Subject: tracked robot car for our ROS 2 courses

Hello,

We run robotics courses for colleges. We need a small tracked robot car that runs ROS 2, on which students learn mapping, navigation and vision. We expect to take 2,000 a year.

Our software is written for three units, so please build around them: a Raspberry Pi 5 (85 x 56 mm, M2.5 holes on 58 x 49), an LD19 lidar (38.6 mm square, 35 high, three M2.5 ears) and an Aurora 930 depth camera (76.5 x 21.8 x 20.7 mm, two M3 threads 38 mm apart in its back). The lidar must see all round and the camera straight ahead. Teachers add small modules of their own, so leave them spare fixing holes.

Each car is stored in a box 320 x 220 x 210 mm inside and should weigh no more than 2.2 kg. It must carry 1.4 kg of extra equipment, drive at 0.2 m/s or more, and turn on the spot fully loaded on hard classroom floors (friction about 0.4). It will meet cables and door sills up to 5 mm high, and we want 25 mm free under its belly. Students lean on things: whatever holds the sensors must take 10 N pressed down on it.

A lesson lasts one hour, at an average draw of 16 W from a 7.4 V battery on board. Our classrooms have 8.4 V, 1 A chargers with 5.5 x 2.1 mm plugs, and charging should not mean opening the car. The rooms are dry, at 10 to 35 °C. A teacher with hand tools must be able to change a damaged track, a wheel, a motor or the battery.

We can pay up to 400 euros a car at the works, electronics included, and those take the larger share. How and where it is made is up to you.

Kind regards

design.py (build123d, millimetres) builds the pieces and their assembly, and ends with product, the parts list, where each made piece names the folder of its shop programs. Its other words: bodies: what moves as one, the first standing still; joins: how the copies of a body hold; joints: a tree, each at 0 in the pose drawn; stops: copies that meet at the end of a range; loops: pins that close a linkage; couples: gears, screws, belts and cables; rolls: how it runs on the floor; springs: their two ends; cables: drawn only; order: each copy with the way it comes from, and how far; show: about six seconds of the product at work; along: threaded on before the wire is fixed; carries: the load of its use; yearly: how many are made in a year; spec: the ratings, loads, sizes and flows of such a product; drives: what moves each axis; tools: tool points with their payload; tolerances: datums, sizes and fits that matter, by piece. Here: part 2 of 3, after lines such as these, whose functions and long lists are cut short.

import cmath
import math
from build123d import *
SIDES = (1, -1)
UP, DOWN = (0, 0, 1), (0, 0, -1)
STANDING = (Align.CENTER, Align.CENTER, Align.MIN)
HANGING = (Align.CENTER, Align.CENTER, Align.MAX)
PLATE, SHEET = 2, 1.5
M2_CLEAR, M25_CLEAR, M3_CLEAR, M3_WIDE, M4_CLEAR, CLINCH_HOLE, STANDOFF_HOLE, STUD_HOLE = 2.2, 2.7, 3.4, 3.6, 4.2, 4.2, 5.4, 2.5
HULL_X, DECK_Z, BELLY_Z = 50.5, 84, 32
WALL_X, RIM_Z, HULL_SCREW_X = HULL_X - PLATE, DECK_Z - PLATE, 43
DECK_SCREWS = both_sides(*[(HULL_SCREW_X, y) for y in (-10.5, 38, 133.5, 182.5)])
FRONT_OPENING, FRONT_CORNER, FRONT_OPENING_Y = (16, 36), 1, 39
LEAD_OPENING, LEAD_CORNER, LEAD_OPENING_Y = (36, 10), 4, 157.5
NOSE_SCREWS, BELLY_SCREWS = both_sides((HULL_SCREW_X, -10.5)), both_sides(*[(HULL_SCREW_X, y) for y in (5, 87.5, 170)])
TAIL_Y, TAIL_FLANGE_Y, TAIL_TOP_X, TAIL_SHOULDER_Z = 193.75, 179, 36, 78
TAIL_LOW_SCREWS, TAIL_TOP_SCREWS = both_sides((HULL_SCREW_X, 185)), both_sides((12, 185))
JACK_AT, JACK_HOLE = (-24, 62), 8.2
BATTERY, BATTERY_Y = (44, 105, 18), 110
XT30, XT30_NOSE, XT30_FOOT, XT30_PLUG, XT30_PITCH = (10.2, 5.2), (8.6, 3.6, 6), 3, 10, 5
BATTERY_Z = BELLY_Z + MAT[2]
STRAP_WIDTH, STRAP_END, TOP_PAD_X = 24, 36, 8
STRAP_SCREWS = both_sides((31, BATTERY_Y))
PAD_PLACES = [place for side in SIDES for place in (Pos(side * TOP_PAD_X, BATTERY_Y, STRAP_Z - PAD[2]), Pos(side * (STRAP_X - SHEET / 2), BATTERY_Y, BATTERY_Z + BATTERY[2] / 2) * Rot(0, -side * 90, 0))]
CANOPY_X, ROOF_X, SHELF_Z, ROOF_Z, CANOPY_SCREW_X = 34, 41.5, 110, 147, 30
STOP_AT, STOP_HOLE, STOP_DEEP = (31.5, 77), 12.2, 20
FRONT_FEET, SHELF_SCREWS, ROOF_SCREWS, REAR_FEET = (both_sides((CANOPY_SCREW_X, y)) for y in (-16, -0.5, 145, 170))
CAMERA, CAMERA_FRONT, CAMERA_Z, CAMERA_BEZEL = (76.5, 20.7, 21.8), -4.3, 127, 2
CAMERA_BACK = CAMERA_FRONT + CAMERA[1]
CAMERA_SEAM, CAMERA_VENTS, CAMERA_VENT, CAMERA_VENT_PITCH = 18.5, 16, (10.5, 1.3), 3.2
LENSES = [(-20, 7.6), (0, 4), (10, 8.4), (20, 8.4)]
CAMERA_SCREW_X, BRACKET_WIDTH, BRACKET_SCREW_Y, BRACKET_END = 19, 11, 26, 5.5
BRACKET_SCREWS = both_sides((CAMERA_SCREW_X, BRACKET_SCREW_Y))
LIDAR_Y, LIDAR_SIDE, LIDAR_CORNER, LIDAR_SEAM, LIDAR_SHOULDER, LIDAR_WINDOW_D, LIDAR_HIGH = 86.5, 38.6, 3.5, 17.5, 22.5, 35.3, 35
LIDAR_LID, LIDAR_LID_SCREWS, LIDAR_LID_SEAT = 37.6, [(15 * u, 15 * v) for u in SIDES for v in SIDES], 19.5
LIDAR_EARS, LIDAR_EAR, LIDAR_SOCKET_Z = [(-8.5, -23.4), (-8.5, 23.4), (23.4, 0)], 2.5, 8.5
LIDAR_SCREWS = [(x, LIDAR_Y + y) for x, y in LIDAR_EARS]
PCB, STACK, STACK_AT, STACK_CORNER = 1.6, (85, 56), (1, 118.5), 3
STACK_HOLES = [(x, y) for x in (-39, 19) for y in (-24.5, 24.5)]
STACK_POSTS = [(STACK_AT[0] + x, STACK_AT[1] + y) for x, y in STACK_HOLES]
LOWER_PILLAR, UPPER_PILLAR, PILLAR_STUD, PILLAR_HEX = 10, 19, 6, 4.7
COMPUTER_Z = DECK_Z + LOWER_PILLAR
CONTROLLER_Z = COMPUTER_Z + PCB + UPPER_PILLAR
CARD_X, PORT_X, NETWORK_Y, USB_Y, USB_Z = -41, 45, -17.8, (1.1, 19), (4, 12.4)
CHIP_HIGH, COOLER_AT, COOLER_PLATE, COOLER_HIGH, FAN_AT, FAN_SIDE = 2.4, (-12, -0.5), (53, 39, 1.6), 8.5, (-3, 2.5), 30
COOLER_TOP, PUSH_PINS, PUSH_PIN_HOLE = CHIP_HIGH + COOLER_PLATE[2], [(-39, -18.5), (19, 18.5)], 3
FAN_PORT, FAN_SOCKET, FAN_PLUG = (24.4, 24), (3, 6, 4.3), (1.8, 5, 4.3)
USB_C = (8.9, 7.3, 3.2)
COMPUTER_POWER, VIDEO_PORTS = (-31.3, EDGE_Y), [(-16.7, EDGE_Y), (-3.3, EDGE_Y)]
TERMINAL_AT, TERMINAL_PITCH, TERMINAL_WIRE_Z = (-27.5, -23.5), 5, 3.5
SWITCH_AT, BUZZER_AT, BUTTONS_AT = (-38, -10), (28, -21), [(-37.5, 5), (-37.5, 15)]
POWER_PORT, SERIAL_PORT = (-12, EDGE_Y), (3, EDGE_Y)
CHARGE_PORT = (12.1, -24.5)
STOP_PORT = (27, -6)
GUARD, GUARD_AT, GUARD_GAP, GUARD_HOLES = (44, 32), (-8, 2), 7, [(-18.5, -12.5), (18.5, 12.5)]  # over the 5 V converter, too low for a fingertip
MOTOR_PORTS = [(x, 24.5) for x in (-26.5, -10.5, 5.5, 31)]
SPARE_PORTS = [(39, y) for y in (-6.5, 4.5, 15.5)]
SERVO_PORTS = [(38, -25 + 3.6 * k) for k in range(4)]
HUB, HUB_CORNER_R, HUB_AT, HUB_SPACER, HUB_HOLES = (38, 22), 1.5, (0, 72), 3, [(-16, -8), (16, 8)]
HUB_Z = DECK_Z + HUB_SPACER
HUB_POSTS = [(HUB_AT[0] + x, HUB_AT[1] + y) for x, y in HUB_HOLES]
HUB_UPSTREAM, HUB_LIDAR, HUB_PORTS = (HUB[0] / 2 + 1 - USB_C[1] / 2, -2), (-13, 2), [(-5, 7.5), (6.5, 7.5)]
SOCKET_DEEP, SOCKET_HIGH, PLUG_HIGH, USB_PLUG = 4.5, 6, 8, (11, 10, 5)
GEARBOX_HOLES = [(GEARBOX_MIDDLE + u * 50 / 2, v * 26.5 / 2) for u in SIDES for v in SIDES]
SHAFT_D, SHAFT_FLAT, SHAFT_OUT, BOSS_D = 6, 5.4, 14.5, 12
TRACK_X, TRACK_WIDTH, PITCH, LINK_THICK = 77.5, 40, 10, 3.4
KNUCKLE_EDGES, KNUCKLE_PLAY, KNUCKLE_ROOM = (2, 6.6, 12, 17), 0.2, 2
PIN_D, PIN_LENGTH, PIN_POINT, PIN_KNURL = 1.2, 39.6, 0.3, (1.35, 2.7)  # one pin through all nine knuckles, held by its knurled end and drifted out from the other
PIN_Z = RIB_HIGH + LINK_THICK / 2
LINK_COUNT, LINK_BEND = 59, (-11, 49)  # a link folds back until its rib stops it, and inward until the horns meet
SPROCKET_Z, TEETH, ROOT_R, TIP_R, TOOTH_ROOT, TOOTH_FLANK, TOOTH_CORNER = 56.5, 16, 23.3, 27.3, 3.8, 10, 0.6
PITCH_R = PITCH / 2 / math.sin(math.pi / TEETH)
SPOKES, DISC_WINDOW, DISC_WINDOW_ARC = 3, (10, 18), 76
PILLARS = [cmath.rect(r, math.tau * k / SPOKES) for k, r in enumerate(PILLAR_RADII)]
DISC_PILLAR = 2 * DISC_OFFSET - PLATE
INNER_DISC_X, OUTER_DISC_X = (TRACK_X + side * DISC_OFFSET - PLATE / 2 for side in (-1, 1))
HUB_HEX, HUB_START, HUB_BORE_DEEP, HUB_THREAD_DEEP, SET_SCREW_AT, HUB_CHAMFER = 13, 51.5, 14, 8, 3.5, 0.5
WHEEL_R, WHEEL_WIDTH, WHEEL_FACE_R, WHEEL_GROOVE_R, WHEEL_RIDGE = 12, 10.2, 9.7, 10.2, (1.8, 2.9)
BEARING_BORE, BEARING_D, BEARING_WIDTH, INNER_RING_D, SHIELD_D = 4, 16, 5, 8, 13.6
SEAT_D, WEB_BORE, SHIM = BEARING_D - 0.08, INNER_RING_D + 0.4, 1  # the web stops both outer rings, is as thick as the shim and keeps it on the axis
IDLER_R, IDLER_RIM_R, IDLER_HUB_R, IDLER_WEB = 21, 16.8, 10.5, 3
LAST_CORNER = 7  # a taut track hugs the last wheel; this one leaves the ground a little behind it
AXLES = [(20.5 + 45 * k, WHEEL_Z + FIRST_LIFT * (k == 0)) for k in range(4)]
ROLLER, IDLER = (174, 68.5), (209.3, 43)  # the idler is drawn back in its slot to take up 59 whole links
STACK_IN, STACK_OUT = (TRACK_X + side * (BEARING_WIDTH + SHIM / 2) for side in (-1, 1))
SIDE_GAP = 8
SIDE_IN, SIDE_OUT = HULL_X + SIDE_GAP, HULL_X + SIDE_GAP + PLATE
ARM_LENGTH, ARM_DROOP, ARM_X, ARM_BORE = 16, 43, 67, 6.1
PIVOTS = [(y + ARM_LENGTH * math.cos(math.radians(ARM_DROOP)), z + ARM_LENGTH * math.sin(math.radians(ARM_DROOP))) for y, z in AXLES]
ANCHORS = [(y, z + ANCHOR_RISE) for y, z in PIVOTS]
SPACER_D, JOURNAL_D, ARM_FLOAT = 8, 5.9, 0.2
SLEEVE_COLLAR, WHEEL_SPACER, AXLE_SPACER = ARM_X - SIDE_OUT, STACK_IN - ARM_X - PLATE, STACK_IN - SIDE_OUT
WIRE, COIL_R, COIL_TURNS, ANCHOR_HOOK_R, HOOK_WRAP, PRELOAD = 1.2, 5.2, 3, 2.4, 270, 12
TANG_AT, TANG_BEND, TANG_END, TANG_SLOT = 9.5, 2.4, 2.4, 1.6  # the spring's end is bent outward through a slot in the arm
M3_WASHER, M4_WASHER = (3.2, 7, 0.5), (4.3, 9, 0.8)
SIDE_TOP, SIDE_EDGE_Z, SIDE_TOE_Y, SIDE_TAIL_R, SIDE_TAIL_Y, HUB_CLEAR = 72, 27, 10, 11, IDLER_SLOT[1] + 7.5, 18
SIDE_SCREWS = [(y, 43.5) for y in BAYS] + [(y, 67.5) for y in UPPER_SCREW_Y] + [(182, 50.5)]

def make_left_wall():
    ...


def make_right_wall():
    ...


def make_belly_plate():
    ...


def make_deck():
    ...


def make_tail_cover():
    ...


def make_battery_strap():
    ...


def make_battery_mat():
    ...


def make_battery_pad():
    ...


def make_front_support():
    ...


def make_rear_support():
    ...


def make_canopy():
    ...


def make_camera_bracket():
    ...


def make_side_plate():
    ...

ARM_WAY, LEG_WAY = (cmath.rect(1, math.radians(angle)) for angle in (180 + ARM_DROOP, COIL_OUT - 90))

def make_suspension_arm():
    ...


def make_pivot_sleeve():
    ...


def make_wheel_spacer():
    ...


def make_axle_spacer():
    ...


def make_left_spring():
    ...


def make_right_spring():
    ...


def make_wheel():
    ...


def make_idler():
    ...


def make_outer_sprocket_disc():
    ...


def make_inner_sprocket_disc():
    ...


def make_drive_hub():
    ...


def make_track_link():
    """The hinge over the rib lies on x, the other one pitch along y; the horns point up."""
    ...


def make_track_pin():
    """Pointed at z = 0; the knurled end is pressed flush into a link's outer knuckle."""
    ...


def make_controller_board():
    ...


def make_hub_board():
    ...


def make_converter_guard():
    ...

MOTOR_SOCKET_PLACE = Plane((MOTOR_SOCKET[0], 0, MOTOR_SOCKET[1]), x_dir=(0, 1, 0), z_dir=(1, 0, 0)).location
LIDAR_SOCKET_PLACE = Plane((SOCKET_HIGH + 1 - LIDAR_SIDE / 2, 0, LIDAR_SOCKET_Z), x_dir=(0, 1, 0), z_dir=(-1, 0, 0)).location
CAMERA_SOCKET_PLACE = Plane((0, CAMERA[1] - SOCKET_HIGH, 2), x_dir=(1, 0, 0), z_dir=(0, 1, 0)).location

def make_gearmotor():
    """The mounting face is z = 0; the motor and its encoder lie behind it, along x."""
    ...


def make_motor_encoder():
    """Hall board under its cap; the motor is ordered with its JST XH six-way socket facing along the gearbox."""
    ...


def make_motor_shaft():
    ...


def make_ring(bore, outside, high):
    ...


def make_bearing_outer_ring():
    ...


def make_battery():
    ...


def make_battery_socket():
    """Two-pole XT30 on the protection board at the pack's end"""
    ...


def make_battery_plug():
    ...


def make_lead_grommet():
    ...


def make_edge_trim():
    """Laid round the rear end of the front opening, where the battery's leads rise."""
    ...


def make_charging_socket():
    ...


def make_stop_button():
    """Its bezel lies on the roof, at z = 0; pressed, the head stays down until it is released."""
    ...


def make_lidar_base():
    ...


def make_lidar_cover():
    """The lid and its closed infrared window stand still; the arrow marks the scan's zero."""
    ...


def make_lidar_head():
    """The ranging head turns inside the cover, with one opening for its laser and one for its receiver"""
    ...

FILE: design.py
def make_camera_housing():
    """The face lies on y = 0 and looks toward -y."""
    length, depth, high = CAMERA
    with BuildPart() as housing:
        with BuildSketch(Plane.XZ):
            SlotOverall(length, high)
        extrude(amount=-depth)
        fillet(housing.edges().filter_by(Axis.Y, reverse=True), 0.8)
        with BuildSketch(Plane.XZ):
            SlotOverall(length - 2 * CAMERA_BEZEL, high - 2 * CAMERA_BEZEL)
        extrude(amount=-1.2, mode=Mode.SUBTRACT)
        # The back cover's seam, and the vents in their sunken panel
        with BuildSketch(Plane.XZ.offset(-CAMERA_SEAM)):
            SlotOverall(length + 1, high + 1)
            SlotOverall(length - 0.6, high - 0.6, mode=Mode.SUBTRACT)
        extrude(amount=-0.3, mode=Mode.SUBTRACT)
        top = Plane((0, depth / 2, high / 2))
        with BuildSketch(top):
            RectangleRounded(CAMERA_VENTS * CAMERA_VENT_PITCH + 1, CAMERA_VENT[0] + 2, 1)
        extrude(amount=-0.2, mode=Mode.SUBTRACT)
        with BuildSketch(top):
            with GridLocations(CAMERA_VENT_PITCH, 0, CAMERA_VENTS, 1):
                SlotOverall(*CAMERA_VENT, rotation=90)
        extrude(amount=-1.5, mode=Mode.SUBTRACT)
        with Locations([Plane((side * CAMERA_SCREW_X, depth, 0), z_dir=(0, 1, 0)) for side in SIDES]):
            Hole(1.5, 6)
        with Locations(CAMERA_SOCKET_PLACE), Locations((0, 0, 1.5)):
            Box(*plug_size(4, 1.5), SOCKET_HIGH, align=STANDING, mode=Mode.SUBTRACT)
    return housing.part


def make_camera_window():
    with BuildPart() as window:
        with BuildSketch(Plane.XZ.offset(-0.2)):
            SlotOverall(CAMERA[0] - 2 * CAMERA_BEZEL, CAMERA[2] - 2 * CAMERA_BEZEL)
            for x, d in LENSES:
                with Locations((x, 0)):
                    Circle(d / 2, mode=Mode.SUBTRACT)
        extrude(amount=-1)
    return window.part


def make_camera_lens(d):
    with BuildPart() as lens:
        with BuildSketch(Plane.XY):
            Polygon((0, 1.2), (0, 0.4), (d / 6, 0.5), (d / 4, 0.9), (d / 3, 0.9), (d / 2, 0.3), (d / 2, 1.2), align=None)
        revolve(axis=Axis.Y)
    return lens.part


def make_computer():
    with BuildPart() as computer:
        with BuildSketch():
            RectangleRounded(*STACK, STACK_CORNER)
        extrude(amount=PCB)
        with Locations(STACK_HOLES):
            Hole(M25_CLEAR / 2)
        with Locations(PUSH_PINS):
            Hole(PUSH_PIN_HOLE / 2)
        with Locations((-9.5, -5, PCB)):
            Box(17, 17, CHIP_HIGH, align=STANDING)
    return computer.part


def make_card_socket():
    """Hangs under the board; the microSD card goes in from -x, at x = 0."""
    with BuildPart() as socket:
        Box(11.5, 12, 1.4, align=(Align.MIN, Align.CENTER, Align.MAX))
        add(make_memory_card(), mode=Mode.SUBTRACT)
    return socket.part


def make_memory_card():
    with BuildPart() as card:
        with Locations((3.5, 0, -0.7)):
            Box(15, 11, 0.8)
        fillet(card.edges().filter_by(Axis.Z), 0.8)
    return card.part


def make_network_socket():
    """RJ45; its mouth is at x = 0."""
    with BuildPart() as socket:
        Box(21.3, 16, 13.5, align=(Align.MAX, Align.CENTER, Align.MIN))
        for width, high in ((11.8, 7), (6.2, 9), (4, 10.5)):
            with Locations((0, 0, 11.5)):
                Box(28, width, high, align=HANGING, mode=Mode.SUBTRACT)
    return socket.part


def make_usb_socket():
    """Two USB-A mouths, 12.5 x 5.1, at x = 0."""
    with BuildPart() as socket:
        Box(17.3, 14.4, 16, align=(Align.MAX, Align.CENTER, Align.MIN))
        with Locations([(0, 0, z) for z in USB_Z]):
            Box(18, 12.5, 5.1, mode=Mode.SUBTRACT)
    return socket.part


def make_usb_tongue():
    with BuildPart() as tongue:
        with Locations((-9, 0, 0)):
            Box(0.5, 12.5, 5.1, align=(Align.MIN, Align.CENTER, Align.CENTER))
            Box(8.7, 11.1, 1.9, align=(Align.MIN, Align.CENTER, Align.MIN))
    return tongue.part


def make_usb_a_plug():
    """Links the computer to the hub; its lead leaves downward"""
    with BuildPart() as plug:
        with Locations((3.2, 0, 0)):
            Box(6, 14.5, 7.5)
        fillet(plug.edges(), 1.2)
        with Locations((-4, 0, 0)):
            Box(8.6, 12.5, 5.1)
        with Locations((-4.5, 0, 0.95)):
            Box(9, 11.5, 2.3, mode=Mode.SUBTRACT)
    return plug.part


def make_small_socket(width=USB_C[0]):
    """USB-C, or a narrower video socket; the mouth looks toward -y."""
    _, deep, high = USB_C
    with BuildPart() as socket:
        with BuildSketch(Plane.XZ.offset(deep / 2)):
            with Locations((0, high / 2)):
                SlotOverall(width, high)
        extrude(amount=-deep)
        with BuildSketch(Plane.XZ.offset(deep / 2)):
            with Locations((0, high / 2)):
                SlotOverall(width - 0.6, high - 0.6)
        extrude(amount=1 - deep, mode=Mode.SUBTRACT)
    return socket.part


def make_usb_c_plug():
    width, deep, high = USB_C
    with BuildPart() as plug:
        with BuildSketch(Plane((0, -deep / 2, high / 2), x_dir=(1, 0, 0), z_dir=(0, -1, 0))) as mouth:
            SlotOverall(USB_PLUG[0], USB_PLUG[2])
        extrude(amount=USB_PLUG[1])
        with BuildSketch(mouth.workplanes[0]):
            SlotOverall(width - 0.6, high - 0.6)
        extrude(amount=1.2 - deep)
    return plug.part


def make_pin_header(columns, rows):
    with BuildPart() as header:
        Box(2.54 * columns, 2.54 * rows, 2.5, align=STANDING)
        with GridLocations(2.54, 2.54, columns, rows):
            Box(0.64, 0.64, 8.5, align=STANDING)
    return header.part


def make_ribbon_socket():
    with BuildPart() as socket:
        Box(3, 15.5, 4, align=STANDING)
        with Locations((0, 0, 4)):
            Box(0.6, 12, 3, mode=Mode.SUBTRACT)
    return socket.part


def make_fan_socket():
    """JST SH, four ways, open upward."""
    with BuildPart() as socket:
        Box(*FAN_SOCKET, align=STANDING)
        with Locations((0, 0, 1)):
            Box(*FAN_PLUG, align=STANDING, mode=Mode.SUBTRACT)
    return socket.part


def make_fan_plug():
    with BuildPart() as plug:
        with Locations((0, 0, 1)):
            Box(*FAN_PLUG, align=STANDING)
        chamfer(plug.edges().group_by(Axis.Z)[0], 0.3)
    return plug.part


def make_cooler():
    """Its plate lies on the processor, and an ear at two corners takes a push pin."""
    with BuildPart() as cooler:
        with BuildSketch(Plane.XY.offset(CHIP_HIGH)):
            with Locations(COOLER_AT):
                Rectangle(*COOLER_PLATE[:2])
                with Locations((COOLER_PLATE[0] / 2, -COOLER_PLATE[1] / 2)):
                    Rectangle(18, 18, mode=Mode.SUBTRACT)
            for x, y in PUSH_PINS:
                SlotCenterPoint((x - math.copysign(4, x), y), (x, y), 5.6)
            with Locations(PUSH_PINS):
                Circle(PUSH_PIN_HOLE / 2, mode=Mode.SUBTRACT)
        extrude(amount=COOLER_PLATE[2])
        with Locations((-28.5, 1.5, COOLER_TOP)), GridLocations(3.6, 4.6, 6, 8):
            Box(1.4, 2.2, COOLER_HIGH, align=STANDING)
    return cooler.part


def make_push_pin():
    """The board's top is z = 0; the slit barb springs open under it."""
    shank, barb = PUSH_PIN_HOLE / 2 - 0.1, PUSH_PIN_HOLE / 2 + 0.35
    with BuildPart() as pin:
        with BuildSketch(Plane.XZ):
            Polygon((0, -PCB - 2), (1, -PCB - 2), (barb, -PCB), (shank, -PCB), (shank, COOLER_TOP), (2.4, COOLER_TOP), (2.4, COOLER_TOP + 1.5), (0, COOLER_TOP + 1.5), align=None)
        revolve(axis=Axis.Z)
        with Locations((0, 0, COOLER_TOP - 1)):
            Box(1, 2 * barb, 4 * PCB + COOLER_TOP, align=HANGING, mode=Mode.SUBTRACT)
    return pin.part


def make_fan():
    with BuildPart() as fan:
        with BuildSketch(Plane((*FAN_AT, COOLER_TOP))):
            RectangleRounded(FAN_SIDE, FAN_SIDE, 3)
        extrude(amount=COOLER_HIGH)
        with BuildSketch(Plane((*FAN_AT, COOLER_TOP + COOLER_HIGH))):
            Circle(12)
            Circle(6, mode=Mode.SUBTRACT)
            with PolarLocations(9, 12):
                Rectangle(8, 0.7, rotation=25, mode=Mode.SUBTRACT)
        extrude(amount=-6, mode=Mode.SUBTRACT)
        # The clip of its lid
        with BuildSketch(Plane((FAN_AT[0] - FAN_SIDE / 4, FAN_AT[1] - FAN_SIDE / 2, COOLER_TOP + COOLER_HIGH - 2.5), x_dir=(1, 0, 0), z_dir=(0, -1, 0))):
            RectangleRounded(4, 5, 0.5)
            Rectangle(2, 2, mode=Mode.SUBTRACT)
        extrude(amount=0.4)
    return fan.part


def plug_size(ways, pitch):
    return ways * pitch + 0.8, 3.3


def keyway(ways):
    return max(2 * ways - 4, 1.6)


def make_lead_socket(ways):
    """JST PH, open upward, with its keyway toward -y."""
    with BuildPart() as socket:
        Box(2 * ways + 1.9, SOCKET_DEEP, SOCKET_HIGH, align=STANDING)
        with Locations((0, 0, 1.5)):
            Box(*plug_size(ways, 2), SOCKET_HIGH, align=STANDING, mode=Mode.SUBTRACT)
        with Locations((0, -SOCKET_DEEP / 2, 3)):
            Box(keyway(ways), 2, SOCKET_HIGH, align=STANDING, mode=Mode.SUBTRACT)
    return socket.part


def make_lead_plug(ways, pitch, keyed=True):
    with BuildPart() as plug:
        with Locations((0, 0, 1.5)):
            Box(*plug_size(ways, pitch), PLUG_HIGH - 1.5, align=STANDING)
        chamfer(plug.edges().group_by(Axis.Z)[0], 0.3)
        if keyed:
            with Locations((0, -1.7, 3.2)):
                Box(keyway(ways) - 0.4, 1, PLUG_HIGH - 3.2, align=STANDING)
    return plug.part


def make_screw_terminal():
    """The wires come in from -y."""
    with BuildPart() as terminal:
        with BuildSketch(Plane.YZ):
            Polygon((-3.8, 0), (3.8, 0), (3.8, 7), (2.4, 10), (-2.4, 10), (-3.8, 7), align=None)
        extrude(amount=TERMINAL_PITCH + 0.3, both=True)
        with Locations((0, -3.8, TERMINAL_WIRE_Z)), GridLocations(TERMINAL_PITCH, 0, 2, 1):
            Box(3.6, 6, 4.6, mode=Mode.SUBTRACT)
        with Locations((0, 0, 10)), GridLocations(TERMINAL_PITCH, 0, 2, 1):
            Hole(1.8, 2)
    return terminal.part


def make_terminal_clamp():
    """The steel cage in one of the terminal's mouths."""
    with BuildPart() as clamp:
        with BuildSketch(Plane((0, -0.8, TERMINAL_WIRE_Z), x_dir=(1, 0, 0), z_dir=(0, -1, 0))):
            Rectangle(3.6, 4.6)
            RectangleRounded(2.6, 2.6, 0.5, mode=Mode.SUBTRACT)
        extrude(amount=2.7)
    return clamp.part


def make_power_switch():
    with BuildPart() as switch:
        Box(7, 18, 8.5, align=STANDING)
        with Locations((0, 2, 0)):
            Box(3.5, 3.5, 13, align=STANDING)
    return switch.part


def make_button():
    with BuildPart() as button:
        Box(6, 6, 3.4, align=STANDING)
        Cylinder(1.75, 4.5, align=STANDING)
    return button.part


def make_buzzer():
    with BuildPart() as buzzer:
        Cylinder(4.5, 5.5, align=STANDING)
        with Locations((0, 0, 5.5)):
            Hole(0.9, 1.5)
    return buzzer.part


# Standard parts
def make_screw(d, length, head_d, head_high, socket):
    """A domed head with a hexagon socket of that size, or with a cross recess if it is 0."""
    with BuildPart() as screw:
        Cylinder(head_d / 2, head_high, align=STANDING)
        fillet(screw.edges().sort_by(Axis.Z)[-1], head_high * (0.8 if socket else 0.55))
        Cylinder(d / 2, length, align=HANGING)
        with BuildSketch(Plane.XY.offset(head_high)):
            if socket:
                RegularPolygon(socket / 2, 6, major_radius=False)
            else:
                Rectangle(d, d / 4)
                Rectangle(d / 4, d)
        extrude(amount=-0.6 * head_high, mode=Mode.SUBTRACT)
    return screw.part


def make_button_screw(d, length):
    return make_screw(d, length, *{3: (5.7, 1.65, 2), 4: (7.6, 2.2, 2.5)}[d])


def make_pan_screw(d, length):
    return make_screw(d, length, *{2: (4, 1.6, 0), 2.5: (5, 2.1, 0), 3: (5.6, 2.4, 0)}[d])


def make_set_screw():
    with BuildPart() as screw:
        Cylinder(1.5, 4, align=HANGING)
        chamfer(screw.edges().sort_by(Axis.Z)[0], 0.35)
        with BuildSketch():
            RegularPolygon(0.75, 6, major_radius=False)
        extrude(amount=-1.5, mode=Mode.SUBTRACT)
    return screw.part


def make_nut(d, flats, hexagon, collar=0):
    with BuildPart() as nut:
        with BuildSketch():
            RegularPolygon(flats / 2, 6, major_radius=False)
        extrude(amount=hexagon)
        if collar:
            Cylinder(flats / 2 - 0.2, hexagon + collar, align=STANDING)
        Hole(d / 2)
    return nut.part


def make_clinch_nut(d):
    with BuildPart() as nut:
        Cylinder(3.15, 1.5, align=STANDING)
        Cylinder(CLINCH_HOLE / 2, 0.9, align=HANGING)
        Hole(d / 2)
    return nut.part


def make_clinch_stud():
    with BuildPart() as stud:
        Cylinder(STUD_HOLE / 2, PILLAR_STUD, align=STANDING)
        chamfer(stud.edges().sort_by(Axis.Z)[-1], 0.3)
    return stud.part


def make_upper_pillar():
    with BuildPart() as pillar:
        with BuildSketch():
            RegularPolygon(PILLAR_HEX / 2, 6, major_radius=False)
        extrude(amount=UPPER_PILLAR)
        Cylinder(1.25, PILLAR_STUD, align=HANGING)
        with Locations((0, 0, UPPER_PILLAR)):
            Hole(1.25, PILLAR_STUD)
    return pillar.part


def hinge_circle(wheel_r):
    """The radius on which the hinges lie while the links' flats lie on a wheel."""
    return math.hypot(wheel_r + LINK_THICK / 2, PITCH / 2)


def track_path(slack):
    """The hinges' way as y + zj: forward over the top, down round the sprocket and rearward along the ground.
    Each stretch is a straight (start, way, length) and the arc that ends it (centre, length)."""
    r = hinge_circle(WHEEL_R)
    ground = [(complex(y, PIN_Z + r), r) for y in (AXLES[0][0], AXLES[-1][0] + LAST_CORNER)]
    circles = [(complex(*ROLLER), r), (complex(0, SPROCKET_Z), PITCH_R), *ground, (complex(*IDLER), hinge_circle(IDLER_R) + slack)]
    spans = list(zip(circles, circles[1:] + circles[:1]))
    ways = [cmath.rect(1, cmath.phase(b - a) - math.asin((rb - ra) / abs(b - a))) for (a, ra), (b, rb) in spans]
    return [(a - 1j * way * ra, way, ((b - a) / way).real, b, rb * (cmath.phase(then / way) % math.tau)) for ((a, ra), (b, rb)), way, then in zip(spans, ways, ways[1:] + ways[:1])]


def on_path(path, run):
    for start, way, straight, centre, arc in path + path[:1]:
        if run <= straight:
            return start + way * run
        spoke = start + way * straight - centre
        if run <= straight + arc:
            return centre + spoke * cmath.rect(1, (run - straight) / abs(spoke))
        run -= straight + arc


def track_hinges(travel):
    """Every hinge after so much travel; at 0 the first link is about to go round the sprocket. The slack stands off the idler."""
    slack = 0
    for _ in range(5):
        path = track_path(slack)
        run = path[0][2] - PITCH + travel
        hinges = [on_path(path, run)]
        for _ in range(LINK_COUNT):
            for _ in range(5):
                run += PITCH - abs(on_path(path, run) - hinges[-1])
            hinges.append(on_path(path, run))
        slack += (hinges[0] - hinges.pop()).real * 0.4
    return hinges


def link_ways(hinges):
    return [(b - a) / abs(b - a) for a, b in zip(hinges, hinges[1:] + hinges[:1])]


def link_bends(hinges):
    """How far the chain turns inward at each hinge, in degrees."""
    ways = link_ways(hinges)
    return [math.degrees(cmath.phase(way / before)) for before, way in zip(ways[-1:] + ways, ways)]


HINGES = track_hinges(0)
LINKS, BENDS = list(zip(HINGES, link_ways(HINGES))), link_bends(HINGES)
SPROCKET_TURN = math.degrees(cmath.phase(HINGES[1] - 1j * SPROCKET_Z)) - 180 / TEETH


def across(side, x, y, z, turn=0, facing=1):
    """A place on one side, with z outward (facing -1: inward) and x turned up from the rear by turn."""
    way = cmath.rect(1, math.radians(turn))
    return Plane((side * x, y, z), x_dir=(0, way.real, way.imag), z_dir=(side * facing, 0, 0)).location


def pairs(x, places, turn=0, facing=1):
    """All of the left side's, then all of the right side's."""
    return [across(side, x, y, z, turn, facing) for side in SIDES for y, z in places]


def level(x, y, z, way):
    return Location((x, y, z), (0 if way > 0 else 180, 0, 0))


# Screws into clinch nuts: places, the height under the head, the way that the head looks, and both sheets' thickness
FIXINGS = {
    "deck": (DECK_SCREWS, DECK_Z, 1, 2 * PLATE),
    "nose": (NOSE_SCREWS, BELLY_Z - PLATE, -1, 2 * PLATE),
    "belly": (BELLY_SCREWS, BELLY_Z - PLATE, -1, 2 * PLATE),
    "tail low": (TAIL_LOW_SCREWS, BELLY_Z - SHEET, -1, PLATE + SHEET),
    "tail top": (TAIL_TOP_SCREWS, DECK_Z, 1, PLATE + SHEET),
    "strap": (STRAP_SCREWS, BELLY_Z - PLATE, -1, PLATE + SHEET),
    "feet": (FRONT_FEET + REAR_FEET, DECK_Z + SHEET, 1, PLATE + SHEET),
    "shelf": (SHELF_SCREWS, SHELF_Z, 1, 2 * SHEET),
    "roof": (ROOF_SCREWS, ROOF_Z, 1, 2 * SHEET),
    "bracket": (BRACKET_SCREWS, SHELF_Z + SHEET, 1, 2 * SHEET),
}
FIXED = [(kind, x, y, z, way, grip) for kind, (places, z, way, grip) in FIXINGS.items() for x, y in places]
SPROCKET = [(0, SPROCKET_Z)]
DISC_POSTS = [(p.real, SPROCKET_Z + p.imag) for p in (pillar * cmath.rect(1, math.radians(SPROCKET_TURN)) for pillar in PILLARS)]
SET_SCREW_WAY = cmath.rect(-1, math.radians(SPROCKET_TURN))
RUNNERS = AXLES + [ROLLER, IDLER]
MOTORS = pairs(WALL_X, SPROCKET)
ON_COMPUTER, ON_CONTROLLER, ON_HUB = Pos(*STACK_AT, COMPUTER_Z + PCB), Pos(*STACK_AT, CONTROLLER_Z + PCB), Pos(*HUB_AT, HUB_Z + PCB)
LIDAR_AT, CAMERA_AT = Pos(0, LIDAR_Y, ROOF_Z), Pos(0, CAMERA_FRONT, CAMERA_Z)
USB_MOUTHS = [ON_COMPUTER * Pos(PORT_X, y, z) for y in USB_Y for z in USB_Z]
USB_C_SOCKETS = [ON_COMPUTER * Pos(*COMPUTER_POWER), ON_CONTROLLER * Pos(*POWER_PORT), ON_CONTROLLER * Pos(*SERIAL_PORT), ON_HUB * Pos(*HUB_UPSTREAM) * Rot(Z=90)]
MOTOR_SOCKETS = [ON_CONTROLLER * Pos(*at) for at in MOTOR_PORTS]
HUB_SOCKETS = [ON_HUB * Pos(*at) for at in HUB_PORTS] + [ON_HUB * Plane((*HUB_LIDAR, SOCKET_DEEP / 2), x_dir=(0, 1, 0), z_dir=(-1, 0, 0)).location]
SENSOR_SOCKETS = [CAMERA_AT * CAMERA_SOCKET_PLACE, LIDAR_AT * LIDAR_SOCKET_PLACE]
BATTERY_PORT = Plane((0, BATTERY_Y + BATTERY[1] / 2, BATTERY_Z + BATTERY[2] / 2), x_dir=(1, 0, 0), z_dir=(0, 1, 0)).location
CHARGE_HEADER = ON_CONTROLLER * Pos(*CHARGE_PORT)
STOP_HEADER, STOP_PLACE = ON_CONTROLLER * Pos(*STOP_PORT), Pos(*STOP_AT, ROOF_Z)
GUARD_POSTS = [ON_CONTROLLER * Pos(GUARD_AT[0] + x, GUARD_AT[1] + y) for x, y in GUARD_HOLES]
JACK_PLACE = Plane((JACK_AT[0], TAIL_Y + SHEET / 2, JACK_AT[1]), z_dir=(0, 1, 0)).location


def spread(piece, places):
    return [place * piece for place in places]


if __name__ == "__main__":
    assembly = Compound(children=[
        Location() * make_belly_plate(),  # Belly plate-1
        Location() * make_left_wall(),  # Left wall-1
        Location() * make_right_wall(),  # Right wall-1
        Location() * make_deck(),  # Deck-1
        Location() * make_tail_cover(),  # Tail cover-1
        Location() * make_front_support(),  # Front support-1
        Location() * make_rear_support(),  # Rear support-1
        Location() * make_canopy(),  # Canopy-1
        STOP_PLACE * make_stop_button(),  # Stop button-1
        STOP_PLACE * Pos(0, 0, -SHEET - 2) * make_nut(12, 14, 2),  # Stop nut-1
        *spread(make_camera_bracket(), [Pos(side * CAMERA_SCREW_X, 0, 0) for side in SIDES]),  # Camera bracket
        *spread(make_button_screw(3, 6), [level(x, y, z, way) for _, x, y, z, way, _ in FIXED]),  # Plate screw
        *spread(make_clinch_nut(3), [level(x, y, z - way * grip, -way) for _, x, y, z, way, grip in FIXED]),  # Clinch nut
        Pos(0, BATTERY_Y, BELLY_Z) * make_battery_mat(),  # Battery mat-1
        Pos(0, BATTERY_Y, BATTERY_Z) * make_battery(),  # Battery-1
        BATTERY_PORT * make_battery_socket(),  # Battery socket-1
        BATTERY_PORT * Pos(0, 0, XT30_FOOT) * make_battery_plug(),  # Battery plug-1
        Pos(0, LEAD_OPENING_Y, DECK_Z) * make_lead_grommet(),  # Lead grommet-1
        Pos(0, FRONT_OPENING_Y, DECK_Z) * make_edge_trim(),  # Edge trim-1
        *spread(make_battery_pad(), PAD_PLACES),  # Battery pad
        Location() * make_battery_strap(),  # Battery strap-1
        JACK_PLACE * make_charging_socket(),  # Charging socket-1
        JACK_PLACE * Pos(0, 0, -SHEET - 2) * make_nut(8, 10, 2),  # Socket nut-1
        *spread(make_gearmotor(), MOTORS),  # Gearmotor
        *spread(make_motor_encoder(), MOTORS),  # Motor encoder
        *spread(make_motor_shaft(), pairs(WALL_X, SPROCKET, SPROCKET_TURN)),  # Motor shaft
        *spread(make_pan_screw(3, 12), pairs(HULL_X, [(y, SPROCKET_Z + z) for y, z in GEARBOX_HOLES])),  # Motor screw
        *spread(make_drive_hub(), pairs(HUB_START, SPROCKET, SPROCKET_TURN)),  # Drive hub
        *spread(make_set_screw(), [place * Plane((SHAFT_D / 2 - SHAFT_FLAT - 4, 0, SET_SCREW_AT), z_dir=(-1, 0, 0)).location for place in pairs(HUB_START, SPROCKET, SPROCKET_TURN)]),  # Set screw
        *spread(make_inner_sprocket_disc(), pairs(INNER_DISC_X, SPROCKET, SPROCKET_TURN)),  # Inner sprocket disc
        *spread(make_outer_sprocket_disc(), pairs(OUTER_DISC_X, SPROCKET, SPROCKET_TURN)),  # Outer sprocket disc
        *spread(make_nut(3, PILLAR_HEX, DISC_PILLAR), pairs(INNER_DISC_X + PLATE, DISC_POSTS)),  # Sprocket pillar
        *spread(make_pan_screw(3, 8), pairs(INNER_DISC_X, DISC_POSTS, facing=-1) + pairs(OUTER_DISC_X + PLATE, DISC_POSTS) + pairs(OUTER_DISC_X + PLATE, SPROCKET)),  # Sprocket screw

        *spread(make_ring(3, STANDOFF_HOLE, PLATE + SIDE_GAP), pairs(WALL_X, SIDE_SCREWS)),  # Side pillar
        *spread(make_side_plate(), [Plane.YZ.offset(x).location for x in (SIDE_IN, -SIDE_OUT)]),  # Side plate
        *spread(make_pan_screw(3, 8), pairs(SIDE_OUT, SIDE_SCREWS)),  # Side screw
        *spread(make_pivot_sleeve(), pairs(SIDE_OUT, PIVOTS)),  # Pivot sleeve
        *spread(make_left_spring(), [across(1, SIDE_OUT + WIRE / 2, *at) for at in PIVOTS]),  # Left spring
        *spread(make_right_spring(), [across(-1, SIDE_OUT + WIRE / 2, *at, facing=-1) for at in PIVOTS]),  # Right spring
        *spread(make_ring(*M3_WASHER), pairs(SIDE_OUT + WIRE, ANCHORS)),  # Anchor washer
        *spread(make_pan_screw(3, 10), pairs(SIDE_OUT + WIRE + M3_WASHER[2], ANCHORS)),  # Anchor screw
        *spread(make_nut(3, 5.5, 2.4, 1.6), pairs(SIDE_IN, ANCHORS, facing=-1)),  # Anchor nut
        *spread(make_suspension_arm(), [across(1, x, *at, 180 + ARM_DROOP) for x in (ARM_X, -ARM_X - PLATE) for at in PIVOTS]),  # Suspension arm
        *spread(make_button_screw(4, 20), pairs(ARM_X + PLATE + ARM_FLOAT, PIVOTS)),  # Pivot bolt
        *spread(make_nut(4, 7, 3.2, 1.8), pairs(SIDE_IN, PIVOTS, facing=-1)),  # Pivot nut
        *spread(make_wheel(), pairs(TRACK_X, AXLES + [ROLLER], facing=-1)),  # Wheel
        *spread(make_idler(), pairs(TRACK_X, [IDLER], facing=-1)),  # Idler
        *spread(make_bearing_outer_ring(), pairs(STACK_IN, RUNNERS) + pairs(STACK_OUT, RUNNERS, facing=-1)),  # Bearing outer ring
        *spread(make_ring(BEARING_BORE, INNER_RING_D, BEARING_WIDTH), pairs(STACK_IN, RUNNERS) + pairs(STACK_OUT, RUNNERS, facing=-1)),  # Bearing inner ring
        *spread(make_ring(4.1, INNER_RING_D, SHIM), pairs(STACK_IN + BEARING_WIDTH, RUNNERS)),  # Bearing shim
        *spread(make_wheel_spacer(), pairs(ARM_X + PLATE, AXLES) + pairs(STACK_OUT, [IDLER])),  # Wheel spacer
        *spread(make_axle_spacer(), pairs(SIDE_OUT, [ROLLER, IDLER])),  # Axle spacer
        *spread(make_ring(*M4_WASHER), pairs(STACK_OUT, AXLES + [ROLLER]) + pairs(SIDE_IN, [IDLER], facing=-1)),  # Axle washer
        *spread(make_button_screw(4, 30), pairs(STACK_OUT + M4_WASHER[2], AXLES)),  # Wheel bolt
        *spread(make_button_screw(4, 35), pairs(STACK_OUT + M4_WASHER[2], [ROLLER])),  # Roller bolt
        *spread(make_button_screw(4, 35), pairs(STACK_OUT + WHEEL_SPACER, [IDLER])),  # Idler bolt
        *spread(make_nut(4, 7, 3.2, 1.8), pairs(ARM_X, AXLES, facing=-1) + pairs(SIDE_IN, [ROLLER], facing=-1) + pairs(SIDE_IN - M4_WASHER[2], [IDLER], facing=-1)),  # Axle nut
        *spread(make_track_link(), [Location((side * TRACK_X, at.real, at.imag), (math.degrees(cmath.phase(way)), 0, 0)) for side in SIDES for at, way in LINKS]),  # Track link
        *spread(make_track_pin(), pairs(TRACK_X + TRACK_WIDTH / 2 - PIN_LENGTH, [(at.real, at.imag) for at in HINGES[1:] + HINGES[:1]])),  # Track pin
        *spread(make_clinch_stud(), [Pos(*at, RIM_Z) for at in STACK_POSTS]),  # Clinch stud
        *spread(make_nut(2.5, PILLAR_HEX, LOWER_PILLAR), [Pos(*at, DECK_Z) for at in STACK_POSTS]),  # Lower pillar
        Pos(*STACK_AT, COMPUTER_Z) * make_computer(),  # Computer-1
        ON_COMPUTER * Pos(CARD_X, 0, -PCB) * make_card_socket(),  # Card socket-1
        ON_COMPUTER * Pos(CARD_X, 0, -PCB) * make_memory_card(),  # Memory card-1
        ON_COMPUTER * Pos(PORT_X, NETWORK_Y) * make_network_socket(),  # Network socket-1
        *spread(make_usb_socket(), [ON_COMPUTER * Pos(PORT_X, y) for y in USB_Y]),  # USB socket
        *spread(make_usb_tongue(), USB_MOUTHS[:2]),  # USB 3 tongue
        *spread(make_usb_tongue(), USB_MOUTHS[2:]),  # USB 2 tongue
        USB_C_SOCKETS[0] * make_small_socket(),  # Power socket-1
        *spread(make_small_socket(7), [ON_COMPUTER * Pos(*at) for at in VIDEO_PORTS]),  # Video socket
        *spread(make_ribbon_socket(), [ON_COMPUTER * Pos(x, -19.5) for x in (8, 13.5)]),  # Ribbon socket
        ON_COMPUTER * Pos(-10, 24.5) * make_pin_header(20, 2),  # Computer header-1
        ON_COMPUTER * Pos(*FAN_PORT) * make_fan_socket(),  # Fan socket-1
        ON_COMPUTER * Pos(*FAN_PORT) * make_fan_plug(),  # Fan plug-1
        ON_COMPUTER * make_cooler(),  # Cooler-1
        ON_COMPUTER * make_fan(),  # Cooler fan-1
        *spread(make_push_pin(), [ON_COMPUTER * Pos(*at) for at in PUSH_PINS]),  # Push pin
        *spread(make_upper_pillar(), [Pos(*at, COMPUTER_Z + PCB) for at in STACK_POSTS]),  # Upper pillar
        Pos(*STACK_AT, CONTROLLER_Z) * make_controller_board(),  # Controller board-1
        *spread(make_pan_screw(2.5, 6), [Pos(*at, CONTROLLER_Z + PCB) for at in STACK_POSTS]),  # Board screw
        ON_CONTROLLER * Pos(*TERMINAL_AT) * make_screw_terminal(),  # Screw terminal-1
        *spread(make_terminal_clamp(), [ON_CONTROLLER * Pos(TERMINAL_AT[0] + pole * TERMINAL_PITCH / 2, TERMINAL_AT[1]) for pole in SIDES]),  # Terminal clamp
        CHARGE_HEADER * make_lead_socket(2),  # Charge header-1
        STOP_HEADER * make_lead_socket(3),  # Stop header-1
        *spread(make_ring(2.5, 5, GUARD_GAP), GUARD_POSTS),  # Guard pillar
        ON_CONTROLLER * Pos(*GUARD_AT, GUARD_GAP) * make_converter_guard(),  # Converter guard-1
        *spread(make_pan_screw(2.5, 6), [post * Pos(0, 0, GUARD_GAP + PCB) for post in GUARD_POSTS]),  # Guard screw
        ON_CONTROLLER * Pos(*SWITCH_AT) * make_power_switch(),  # Power switch-1
        ON_CONTROLLER * Pos(*BUZZER_AT) * make_buzzer(),  # Buzzer-1
        *spread(make_button(), [ON_CONTROLLER * Pos(*at) for at in BUTTONS_AT]),  # Button
        *spread(make_pin_header(3, 1), [ON_CONTROLLER * Pos(*at) for at in SERVO_PORTS]),  # Servo header
        *spread(make_lead_socket(6), MOTOR_SOCKETS),  # Motor socket
        *spread(make_lead_socket(4), [ON_CONTROLLER * Pos(*at) * Rot(Z=-90) for at in SPARE_PORTS] + HUB_SOCKETS[:2]),  # Lead socket
        HUB_SOCKETS[2] * make_lead_socket(4),  # Side socket-1
        *spread(make_small_socket(), USB_C_SOCKETS[1:]),  # USB-C socket
        *spread(make_ring(M2_CLEAR, 4, HUB_SPACER), [Pos(*at, DECK_Z) for at in HUB_POSTS]),  # Hub spacer
        Pos(*HUB_AT, HUB_Z) * make_hub_board(),  # Hub board-1
        *spread(make_pan_screw(2, 8), [Pos(*at, HUB_Z + PCB) for at in HUB_POSTS]),  # Hub screw
        LIDAR_AT * make_lidar_base(),  # Lidar base-1
        LIDAR_AT * make_lidar_head(),  # Lidar head-1
        LIDAR_AT * make_lidar_cover(),  # Lidar cover-1
        *spread(make_pan_screw(2, 6), [LIDAR_AT * Pos(*at, LIDAR_LID_SEAT) for at in LIDAR_LID_SCREWS]),  # Lidar lid screw
        *spread(make_pan_screw(2.5, 6), [Pos(*at, ROOF_Z + LIDAR_EAR) for at in LIDAR_SCREWS]),  # Lidar screw
        *spread(make_clinch_nut(2.5), [level(*at, ROOF_Z - SHEET, -1) for at in LIDAR_SCREWS]),  # Lidar nut
        CAMERA_AT * make_camera_housing(),  # Camera housing-1
        CAMERA_AT * make_camera_window(),  # Camera window-1
        CAMERA_AT * Pos(LENSES[0][0], 0) * make_camera_lens(LENSES[0][1]),  # Projector lens-1
        CAMERA_AT * Pos(LENSES[1][0], 0) * make_camera_lens(LENSES[1][1]),  # Floodlight lens-1
        *spread(make_camera_lens(LENSES[2][1]), [CAMERA_AT * Pos(x, 0) for x, _ in LENSES[2:]]),  # Camera lens
        *spread(make_button_screw(3, 6), [Plane((side * CAMERA_SCREW_X, CAMERA_BACK + SHEET, CAMERA_Z), z_dir=(0, 1, 0)).location for side in SIDES]),  # Camera screw
        *spread(make_lead_plug(6, 2.5, keyed=False), [place * MOTOR_SOCKET_PLACE for place in MOTORS]),  # Encoder plug
        *spread(make_lead_plug(6, 2), [MOTOR_SOCKETS[2], MOTOR_SOCKETS[1]]),  # Motor plug
        *spread(make_lead_plug(4, 2), HUB_SOCKETS),  # Hub plug
        CHARGE_HEADER * make_lead_plug(2, 2),  # Charge plug-1
        STOP_HEADER * make_lead_plug(3, 2),  # Stop plug-1
        *spread(make_lead_plug(4, 1.5, keyed=False), SENSOR_SOCKETS),  # Sensor plug
        *spread(make_usb_c_plug(), USB_C_SOCKETS),  # USB-C plug
        USB_MOUTHS[2] * make_usb_a_plug(),  # USB-A plug-1
    ])


def named(piece, *numbers):
    return [f"{piece}-{n}" for n in numbers]


def batch(piece, size, index=0):
    """The copies of one batch: 0 is the left side's, 1 the right side's."""
    return named(piece, *range(size * index + 1, size * (index + 1) + 1))


def fixed(piece, *kinds, side=0):
    return [f"{piece}-{n}" for n, (kind, x, *_) in enumerate(FIXED, 1) if kind in kinds and x * side >= 0]


def put(copies, way=None, travel=20):
    return {"put": [copies] if isinstance(copies, str) else copies} | ({"from": way, "travel": travel} if way else {})


def made(folder, material, finish, **more):
    return {"folder": folder, "material": material, "finish": finish, **more}


def bought(name, finish, grams=None, material=None, **more):
    return {"bought": name, "finish": finish, **({"grams": grams} if grams else {}), **({"material": material} if material else {}), **more}


def thread(d, start, end, male=False):
    return {"male": male, "d": d, "pitch": {2: 0.4, 2.5: 0.45, 3: 0.5, 4: 0.7, 8: 1, 12: 1}[d], "from": start, "to": end}


def nearest_link(y, z):
    return min(range(LINK_COUNT), key=lambda k: abs(HINGES[k] + PITCH / 2 * LINKS[k][1] - complex(y, z)))


TRACK_RUN, SHOW_STEP = 100, PITCH / 4
JOINING_HINGE = nearest_link(AXLES[2][0] - PITCH, 0)


def track(n, side):
    """One side's chain: its first link runs along the top, and the others hang on it both ways round to the joining hinge."""
    hand, x = ("left", "right")[n], side * TRACK_X
    links, track_pins = batch("Track link", LINK_COUNT, n), batch("Track pin", LINK_COUNT, n)
    chain, pins = [f"{hand} link {k + 1}" for k in range(LINK_COUNT)], [(x, at.real, at.imag) for at in HINGES]
    joints = [{"name": f"{hand} track", "type": "slide", "on": "hull", "moves": chain[0], "at": pins[0], "axis": (0, LINKS[0][1].real, LINKS[0][1].imag), "range": [-TRACK_RUN, 0]}]
    for way, hinges in ((1, range(1, JOINING_HINGE)), (-1, range(0, JOINING_HINGE - LINK_COUNT, -1))):
        for k in hinges:
            on, moves = (chain[k - 1], chain[k])[::way]
            joints.append({"name": f"{hand} pin {k % LINK_COUNT + 1}", "type": "hinge", "on": on, "moves": moves, "at": pins[k], "axis": (way, 0, 0), "range": [end - BENDS[k] for end in LINK_BEND], "limp": True})
    # A track is pinned into a strip on the bench, wrapped with the idler forward, and closed behind the hull by its last pin, which is like the others.
    last, swing = nearest_link(AXLES[-1][0] + 2.8 * PITCH, PITCH), 32
    hook = LINKS[last][1] * cmath.rect(LINK_THICK + KNUCKLE_PLAY, math.radians(swing))
    outward = [(0, way.imag, -way.real) for _, way in LINKS]
    return {
        "bodies": {name: list(copies) for name, *copies in zip(chain, links, track_pins)},
        "joins": [[pin, link, "press"] for pin, link in zip(track_pins, links)],
        "joints": joints,
        "loops": [{"between": chain[JOINING_HINGE - 1:JOINING_HINGE + 1], "at": pins[JOINING_HINGE], "axis": (1, 0, 0)}],
        "couples": [{"follows": f"{hand} track", "drive": f"{hand} drive", "ratio": TEETH * PITCH / 360, "between": [links[0], f"Outer sprocket disc-{n + 1}"]}],
        "order": [
            *[put(links[k], outward[k], 15) for k in range(last + 1 - LINK_COUNT, last)],
            {"put": [links[last]], "turn": {"at": pins[last], "axis": (1, 0, 0), "angle": swing}, "path": [(0, hook.real, hook.imag), (side * 45, 0, 0)]},
            put(track_pins, (side, 0, 0), TRACK_WIDTH + 5),
        ],
    }


def running_gear(n, side):
    """Bodies, joints, joins, stops and springs of one side, and the steps that fit it."""
    hand, out, inward, x = ("left", "right")[n], (side, 0, 0), (-side, 0, 0), side * TRACK_X
    plate, wall = f"Side plate-{n + 1}", f"{hand.title()} wall-1"
    stations = len(AXLES)
    inner_disc, outer_disc, hub, shaft, set_screw = (f"{piece}-{n + 1}" for piece in ("Inner sprocket disc", "Outer sprocket disc", "Drive hub", "Motor shaft", "Set screw"))
    pillars, inner_screws, outer_screws = batch("Sprocket pillar", SPOKES, n), batch("Sprocket screw", SPOKES, n), batch("Sprocket screw", SPOKES, n + 2)
    centre_screw = f"Sprocket screw-{4 * SPOKES + n + 1}"
    bodies = {f"{hand} sprocket": [shaft, hub, set_screw, inner_disc, outer_disc, *pillars, *inner_screws, *outer_screws, centre_screw]}
    joints = [{"name": f"{hand} drive", "type": "hinge", "on": "hull", "moves": f"{hand} sprocket", "at": (x, 0, SPROCKET_Z), "axis": (1, 0, 0)}]
    joins = [[copy, wall, "press"] for copy in batch("Side pillar", len(SIDE_SCREWS), n) + fixed("Clinch nut", "deck", "nose", "belly", "tail low", side=side)]
    stops, springs, wheel_steps, plate_steps = [], [], [], [put(plate)]
    for k, at in enumerate(RUNNERS):
        name = f"{hand} wheel {k + 1}" if k < stations else f"{hand} {('roller', 'idler')[k - stations]}"
        wheel, washer = (f"{piece}-{(stations + 1) * n + k + 1}" for piece in ("Wheel", "Axle washer")) if at != IDLER else (f"Idler-{n + 1}", f"Axle washer-{2 * (stations + 1) + n + 1}")
        first = len(RUNNERS) * n + k + 1
        outer, inner = (named(f"Bearing {ring} ring", first, first + 2 * len(RUNNERS)) for ring in ("outer", "inner"))
        shim, carrier = f"Bearing shim-{first}", "hull"
        bodies[name] = [wheel, *outer]
        joins += [[ring, wheel, "press"] for ring in outer]
        wheel_steps.append({"group": name, "steps": [put(wheel), put([outer[0], inner[0]], inward), put(shim, out), put([outer[1], inner[1]], out)]})
        if k < stations:
            i, carrier, pivot = stations * n + k + 1, f"{hand} arm {k + 1}", PIVOTS[k]
            arm, spring, spacer, bolt, nut = f"Suspension arm-{i}", f"{hand.title()} spring-{k + 1}", f"Wheel spacer-{i}", f"Wheel bolt-{i}", f"Axle nut-{i}"
            tang = complex(*pivot) + TANG_AT * ARM_WAY
            travel = ARM_DROOP - math.degrees(math.asin((pivot[1] - SIDE_EDGE_Z + BEARING_BORE / 2) / ARM_LENGTH))
            bodies[carrier] = [arm, spacer, *inner, shim, washer, bolt, nut]
            joints.append({"name": carrier, "type": "hinge", "on": "hull", "moves": carrier, "at": (side * (ARM_X + PLATE / 2), *pivot), "axis": (-1, 0, 0), "range": [0, travel]})
            stops += [{"joint": carrier, "at": end, "between": [bolt, plate]} for end in (0, travel)]
            springs.append({"copy": spring, "from": ["hull", (side * (SIDE_OUT + WIRE / 2), *ANCHORS[k])], "to": [carrier, (side * (ARM_X + PLATE), tang.real, tang.imag)]})
            # A wheel is bolted to its arm on the bench; the arm goes over sleeve and tang, and the spring is wound up as its hook is screwed down
            wheel_steps.append({"group": carrier, "steps": [put(arm), put(spacer, out), put(f"@{name}", out), put(washer, out), put(bolt, out, 40), put(nut, inward)]})
            plate_steps += [put(f"Pivot sleeve-{i}", out), put(spring, out), put(f"@{carrier}", out, 30), put(f"Pivot bolt-{i}", out, 40), put(f"Pivot nut-{i}", inward)]
            plate_steps += [put(f"Anchor washer-{i}", out, 30), put(f"Anchor screw-{i}", out, 35), put(f"Anchor nut-{i}", inward)]
        else:
            spacer, bolt = f"Axle spacer-{2 * n + k - stations + 1}", f"{'Idler' if at == IDLER else 'Roller'} bolt-{n + 1}"
            fastening = [put(f"Wheel spacer-{2 * stations + n + 1}", out), put(bolt, out, 40), put(washer, inward)] if at == IDLER else [put(washer, out), put(bolt, out, 40)]
            plate_steps += [put(spacer, out), put(f"@{name}", out), *fastening, put(f"Axle nut-{2 * k + n + 1}", inward)]
        joints.append({"name": name, "type": "hinge", "on": carrier, "moves": name, "at": (x, *at), "axis": (1, 0, 0)})
    wall_steps = [
        put(wall),
        put(fixed("Clinch nut", "deck", side=side), DOWN, 10),
        put(fixed("Clinch nut", "nose", "belly", "tail low", side=side), UP, 10),
        put(batch("Side pillar", len(SIDE_SCREWS), n), inward, 25),
        put([f"Gearmotor-{n + 1}", f"Motor encoder-{n + 1}", shaft], inward, 30),
        put(batch("Motor screw", len(GEARBOX_HOLES), n), out),
        put(f"Encoder plug-{n + 1}", (0, 1, 0)),
    ]
    sprocket_steps = [put(outer_disc), put(hub, inward), put(centre_screw, out), put(pillars, inward), put(outer_screws, out), put(inner_disc, inward, 25), put(inner_screws, inward)]
    steps = [
        {"group": f"{hand} wall", "steps": wall_steps},
        put(f"@{hand} wall", UP, 60),
        put(fixed("Plate screw", "belly", side=side), DOWN),
        *wheel_steps,
        {"group": f"{hand} suspension", "steps": plate_steps},
        put(f"@{hand} suspension", out, 40),
        put(batch("Side screw", len(SIDE_SCREWS), n), out, 35),
        {"group": f"{hand} sprocket", "steps": sprocket_steps},
        put(f"@{hand} sprocket", out, 45),
        put(set_screw, (0, SET_SCREW_WAY.real, SET_SCREW_WAY.imag), 15),
    ]
    return {"bodies": bodies, "joints": joints, "joins": joins, "stops": stops, "springs": springs, "order": steps}


GEAR = [part(n, side) for n, side in enumerate(SIDES) for part in (running_gear, track)]
BODIES = {name: copies for part in GEAR for name, copies in part["bodies"].items()}
JOINTS, JOINS, LOOPS, COUPLES, STOPS, SPRINGS, GEAR_STEPS = ([item for part in GEAR for item in part.get(key, ())] for key in ("joints", "joins", "loops", "couples", "stops", "springs", "order"))
FORWARD, BACKWARD, LEFTWARD, RIGHTWARD = (0, -1, 0), (0, 1, 0), (1, 0, 0), (-1, 0, 0)
COMPUTER_PARTS = ["Card socket-1", "Network socket-1", "Power socket-1", "Computer header-1", "Fan socket-1", *batch("USB socket", 2), *batch("Video socket", 2), *batch("Ribbon socket", 2)]
USB_TONGUES = batch("USB 3 tongue", 2) + batch("USB 2 tongue", 2)
TERMINAL_CLAMPS = batch("Terminal clamp", 2)
LIDAR_PARTS = ["Lidar base-1", "Lidar head-1", "Lidar cover-1", *batch("Lidar lid screw", len(LIDAR_LID_SCREWS))]
CONTROLLER_PARTS = ["Screw terminal-1", "Charge header-1", "Stop header-1", *batch("Guard pillar", 2), "Power switch-1", "Buzzer-1", *batch("Button", 2), *batch("Servo header", 4), *batch("Motor socket", 4), *batch("Lead socket", 3), *batch("USB-C socket", 2)]
HUB_PARTS = ["Lead socket-4", "Lead socket-5", "Side socket-1", "USB-C socket-3"]
CAMERA_PARTS = ["Camera housing-1", "Camera window-1", "Projector lens-1", "Floodlight lens-1", *batch("Camera lens", 2)]
PLUGGED = [
    *zip(batch("Encoder plug", 2), batch("Motor encoder", 2)),
    *zip(batch("Motor plug", 2), named("Motor socket", 3, 2)),
    *zip(batch("Hub plug", 3), HUB_PARTS),
    *zip(batch("Sensor plug", 2), ["Camera housing-1", "Lidar base-1"]),
    *zip(batch("USB-C plug", 4), ["Power socket-1", *batch("USB-C socket", 3)]),
    ("USB-A plug-1", "USB socket-2"),
    ("Battery plug-1", "Battery socket-1"),
    ("Charge plug-1", "Charge header-1"),
    ("Stop plug-1", "Stop header-1"),
    ("Fan plug-1", "Fan socket-1"),
    ("Memory card-1", "Card socket-1"),
]
NUT_SEATS = {"tail top": "Tail cover-1", "strap": "Battery strap-1", "feet": "Deck-1", "shelf": "Front support-1", "roof": "Rear support-1", "bracket": "Canopy-1"}


def cable(d, finish, *way):
    return {"d": d, "finish": finish, "through": [["hull", list(at), list(heading)] for at, heading in way]}


def end_of(place, *at):
    return tuple((place * Pos(*at)).position)


BATTERY_END = end_of(BATTERY_PORT, 0, 0, XT30_FOOT + XT30_PLUG)[1:]


def motor_lead(side, socket):
    start, end = end_of(MOTORS[side < 0] * MOTOR_SOCKET_PLACE, 0, 0, PLUG_HIGH), end_of(socket, 0, 0, PLUG_HIGH)
    x, y, z = end
    return cable(2.5, "black plastic", (start, BACKWARD), ((x, BATTERY_Y - STRAP_WIDTH, 62), BACKWARD), ((x, y, 64), BACKWARD), ((x, y + 15, 80), UP), ((x, y + 15, z), UP), ((x, y + 7.5, z + 7.5), FORWARD), (end, DOWN))


def battery_lead(pole, finish):
    """Turns in a loop behind the pack, which lets the plug be drawn, and runs forward under the deck."""
    x, end = pole * XT30_PITCH / 2, end_of(ON_CONTROLLER, TERMINAL_AT[0] + pole * TERMINAL_PITCH / 2, TERMINAL_AT[1] - 1, TERMINAL_WIRE_Z)
    y, z = BATTERY_END
    return cable(2.2, finish, ((x, y, z), BACKWARD), ((x, y + 12, z + 12), UP), ((x, y, z + 24), FORWARD), ((x, 63, z + 24), FORWARD), ((x, 52.5, 78), UP), ((x, 52.5, 92), UP), ((end[0], 82, end[2]), BACKWARD), (end, BACKWARD))


def charge_lead():
    """From the tail up through the grommet, and over the controller in a bow that lets the tail cover be laid aside."""
    x, y, z = end = end_of(CHARGE_HEADER, 0, 0, PLUG_HIGH)
    rising = [((-14, LEAD_OPENING_Y, height), UP) for height in (RIM_Z - 3, z + 2)]
    return cable(2.5, "black rubber", (end_of(JACK_PLACE, 0, 0, -13), FORWARD), *rising, ((-14, LEAD_OPENING_Y - 12, z + 14), FORWARD), ((x, y + 12, z + 12), FORWARD), (end, DOWN))


def stop_lead():
    """Turns in a loop below the button and comes down on the controller from above."""
    (x, y, z), end = end_of(STOP_PLACE, 0, 0, -STOP_DEEP), end_of(STOP_HEADER, 0, 0, PLUG_HIGH)
    return cable(2, "black rubber", ((x, y, z), DOWN), ((x, y + 6, z - 6), BACKWARD), ((x, y + 12, z), UP), ((end[0], end[1] - 10, end[2] + 10), BACKWARD), (end, DOWN))


USB_C_ENDS = [end_of(place, 0, -USB_C[1] / 2 - USB_PLUG[1], USB_C[2] / 2) for place in USB_C_SOCKETS]
HUB_ENDS, SENSOR_ENDS = ([end_of(place, 0, 0, PLUG_HIGH) for place in places] for places in (HUB_SOCKETS, SENSOR_SOCKETS))
USB_A_END = end_of(USB_MOUTHS[2], 3.2, 0, -3.75)


def wires(d, pitch, colours, *course, last=None):
    """Single wires that run side by side. last: their order in the last plug, where that is another."""
    orders, middle = [colours] * (len(course) - 1) + [last or colours], (len(colours) - 1) / 2
    return [cable(d, f"{colour} rubber", *[((x, y + pitch * (order.index(colour) - middle), z), heading) for ((x, y, z), heading), order in zip(course, orders)]) for colour in colours]


def driving(step):
    onward = step * SHOW_STEP - TRACK_RUN
    distance = abs(onward) - TRACK_RUN
    move = {"roll": distance, "lidar": 18 * step}
    for hand in ("left", "right"):
        move |= {f"{hand} drive": 360 * distance / (TEETH * PITCH), f"{hand} roller": math.degrees(distance / WHEEL_R), f"{hand} idler": math.degrees(distance / IDLER_R)}
        move |= {f"{hand} pin {k + 1}": round(bend - BENDS[k], 3) for k, bend in enumerate(link_bends(track_hinges(distance))) if k != JOINING_HINGE}
        for k in range(1, len(AXLES) + 1):
            move |= {f"{hand} wheel {k}": math.degrees(distance / WHEEL_R), f"{hand} arm {k}": 25 * max(0, 1 - abs(5 * onward / TRACK_RUN - k))}
    return {"move": move, "seconds": 0.075, "steady": True}


ALLOY, TURNING_ALLOY, ANODISED, ZINC = "aluminium 5052-H32", "aluminium 6061-T6", "#26272a anodised aluminium", "zinc steel"
GEARMOTOR = "DC gear motor 7.4 V 1.8 A, 67:1, 89 rpm, with Hall encoder"
PACK = "lithium-polymer battery 7.4 V 3000 mAh 10C with protection and thermistor"
BEARING = "ball bearing 634ZZ 4x16x5 stainless"
TERMINAL = "screw terminal block, 2 poles, 5 mm, 16 A"
COMPUTER, COOLER = "Raspberry Pi 5 single-board computer 5 V 12 W", "active cooler with fan 5 V 0.5 W"
LIDAR, DEPTH_CAMERA = "lidar LD19 5 V 0.9 W with brushless motor", "depth camera Aurora 930, USB, 5 V 1.6 W"

product = {
    "name": "Tracked ROS 2 robot car",
    "yearly": 2000,
    "pieces": {
        **{name: made(name.lower().replace(" ", "_"), ALLOY, ANODISED) for name in ("Belly plate", "Left wall", "Right wall", "Tail cover", "Front support", "Rear support", "Canopy", "Camera bracket", "Battery strap", "Side plate", "Suspension arm", "Inner sprocket disc", "Outer sprocket disc")},
        "Deck": made("deck", ALLOY, ANODISED, threads=[thread(2, (*at, DECK_Z), (*at, RIM_Z)) for at in HUB_POSTS]),
        "Battery mat": made("battery_mat", "foam", "black foam"),
        "Battery pad": made("battery_pad", "foam", "black foam"),
        "Drive hub": made("drive_hub", TURNING_ALLOY, ANODISED),
        "Pivot sleeve": made("pivot_sleeve", "brass C360", "brass"),
        "Wheel spacer": made("wheel_spacer", TURNING_ALLOY, "aluminium"),
        "Axle spacer": made("axle_spacer", TURNING_ALLOY, "aluminium"),
        "Left spring": made("left_spring", "spring steel", "blackened steel", flexible=True),
        "Right spring": made("right_spring", "spring steel", "blackened steel", flexible=True),
        "Wheel": made("wheel", "acetal (POM)", "#1d1d1f plastic"),
        "Idler": made("idler", "acetal (POM)", "#1d1d1f plastic"),
        "Track link": made("track_link", "PA6", "#222224 plastic"),
        "Track pin": made("track_pin", "cold-heading steel C10C", "blackened steel"),
        "Controller board": made("controller_board", "FR4", "black plastic"),
        "Hub board": made("hub_board", "FR4", "black plastic"),
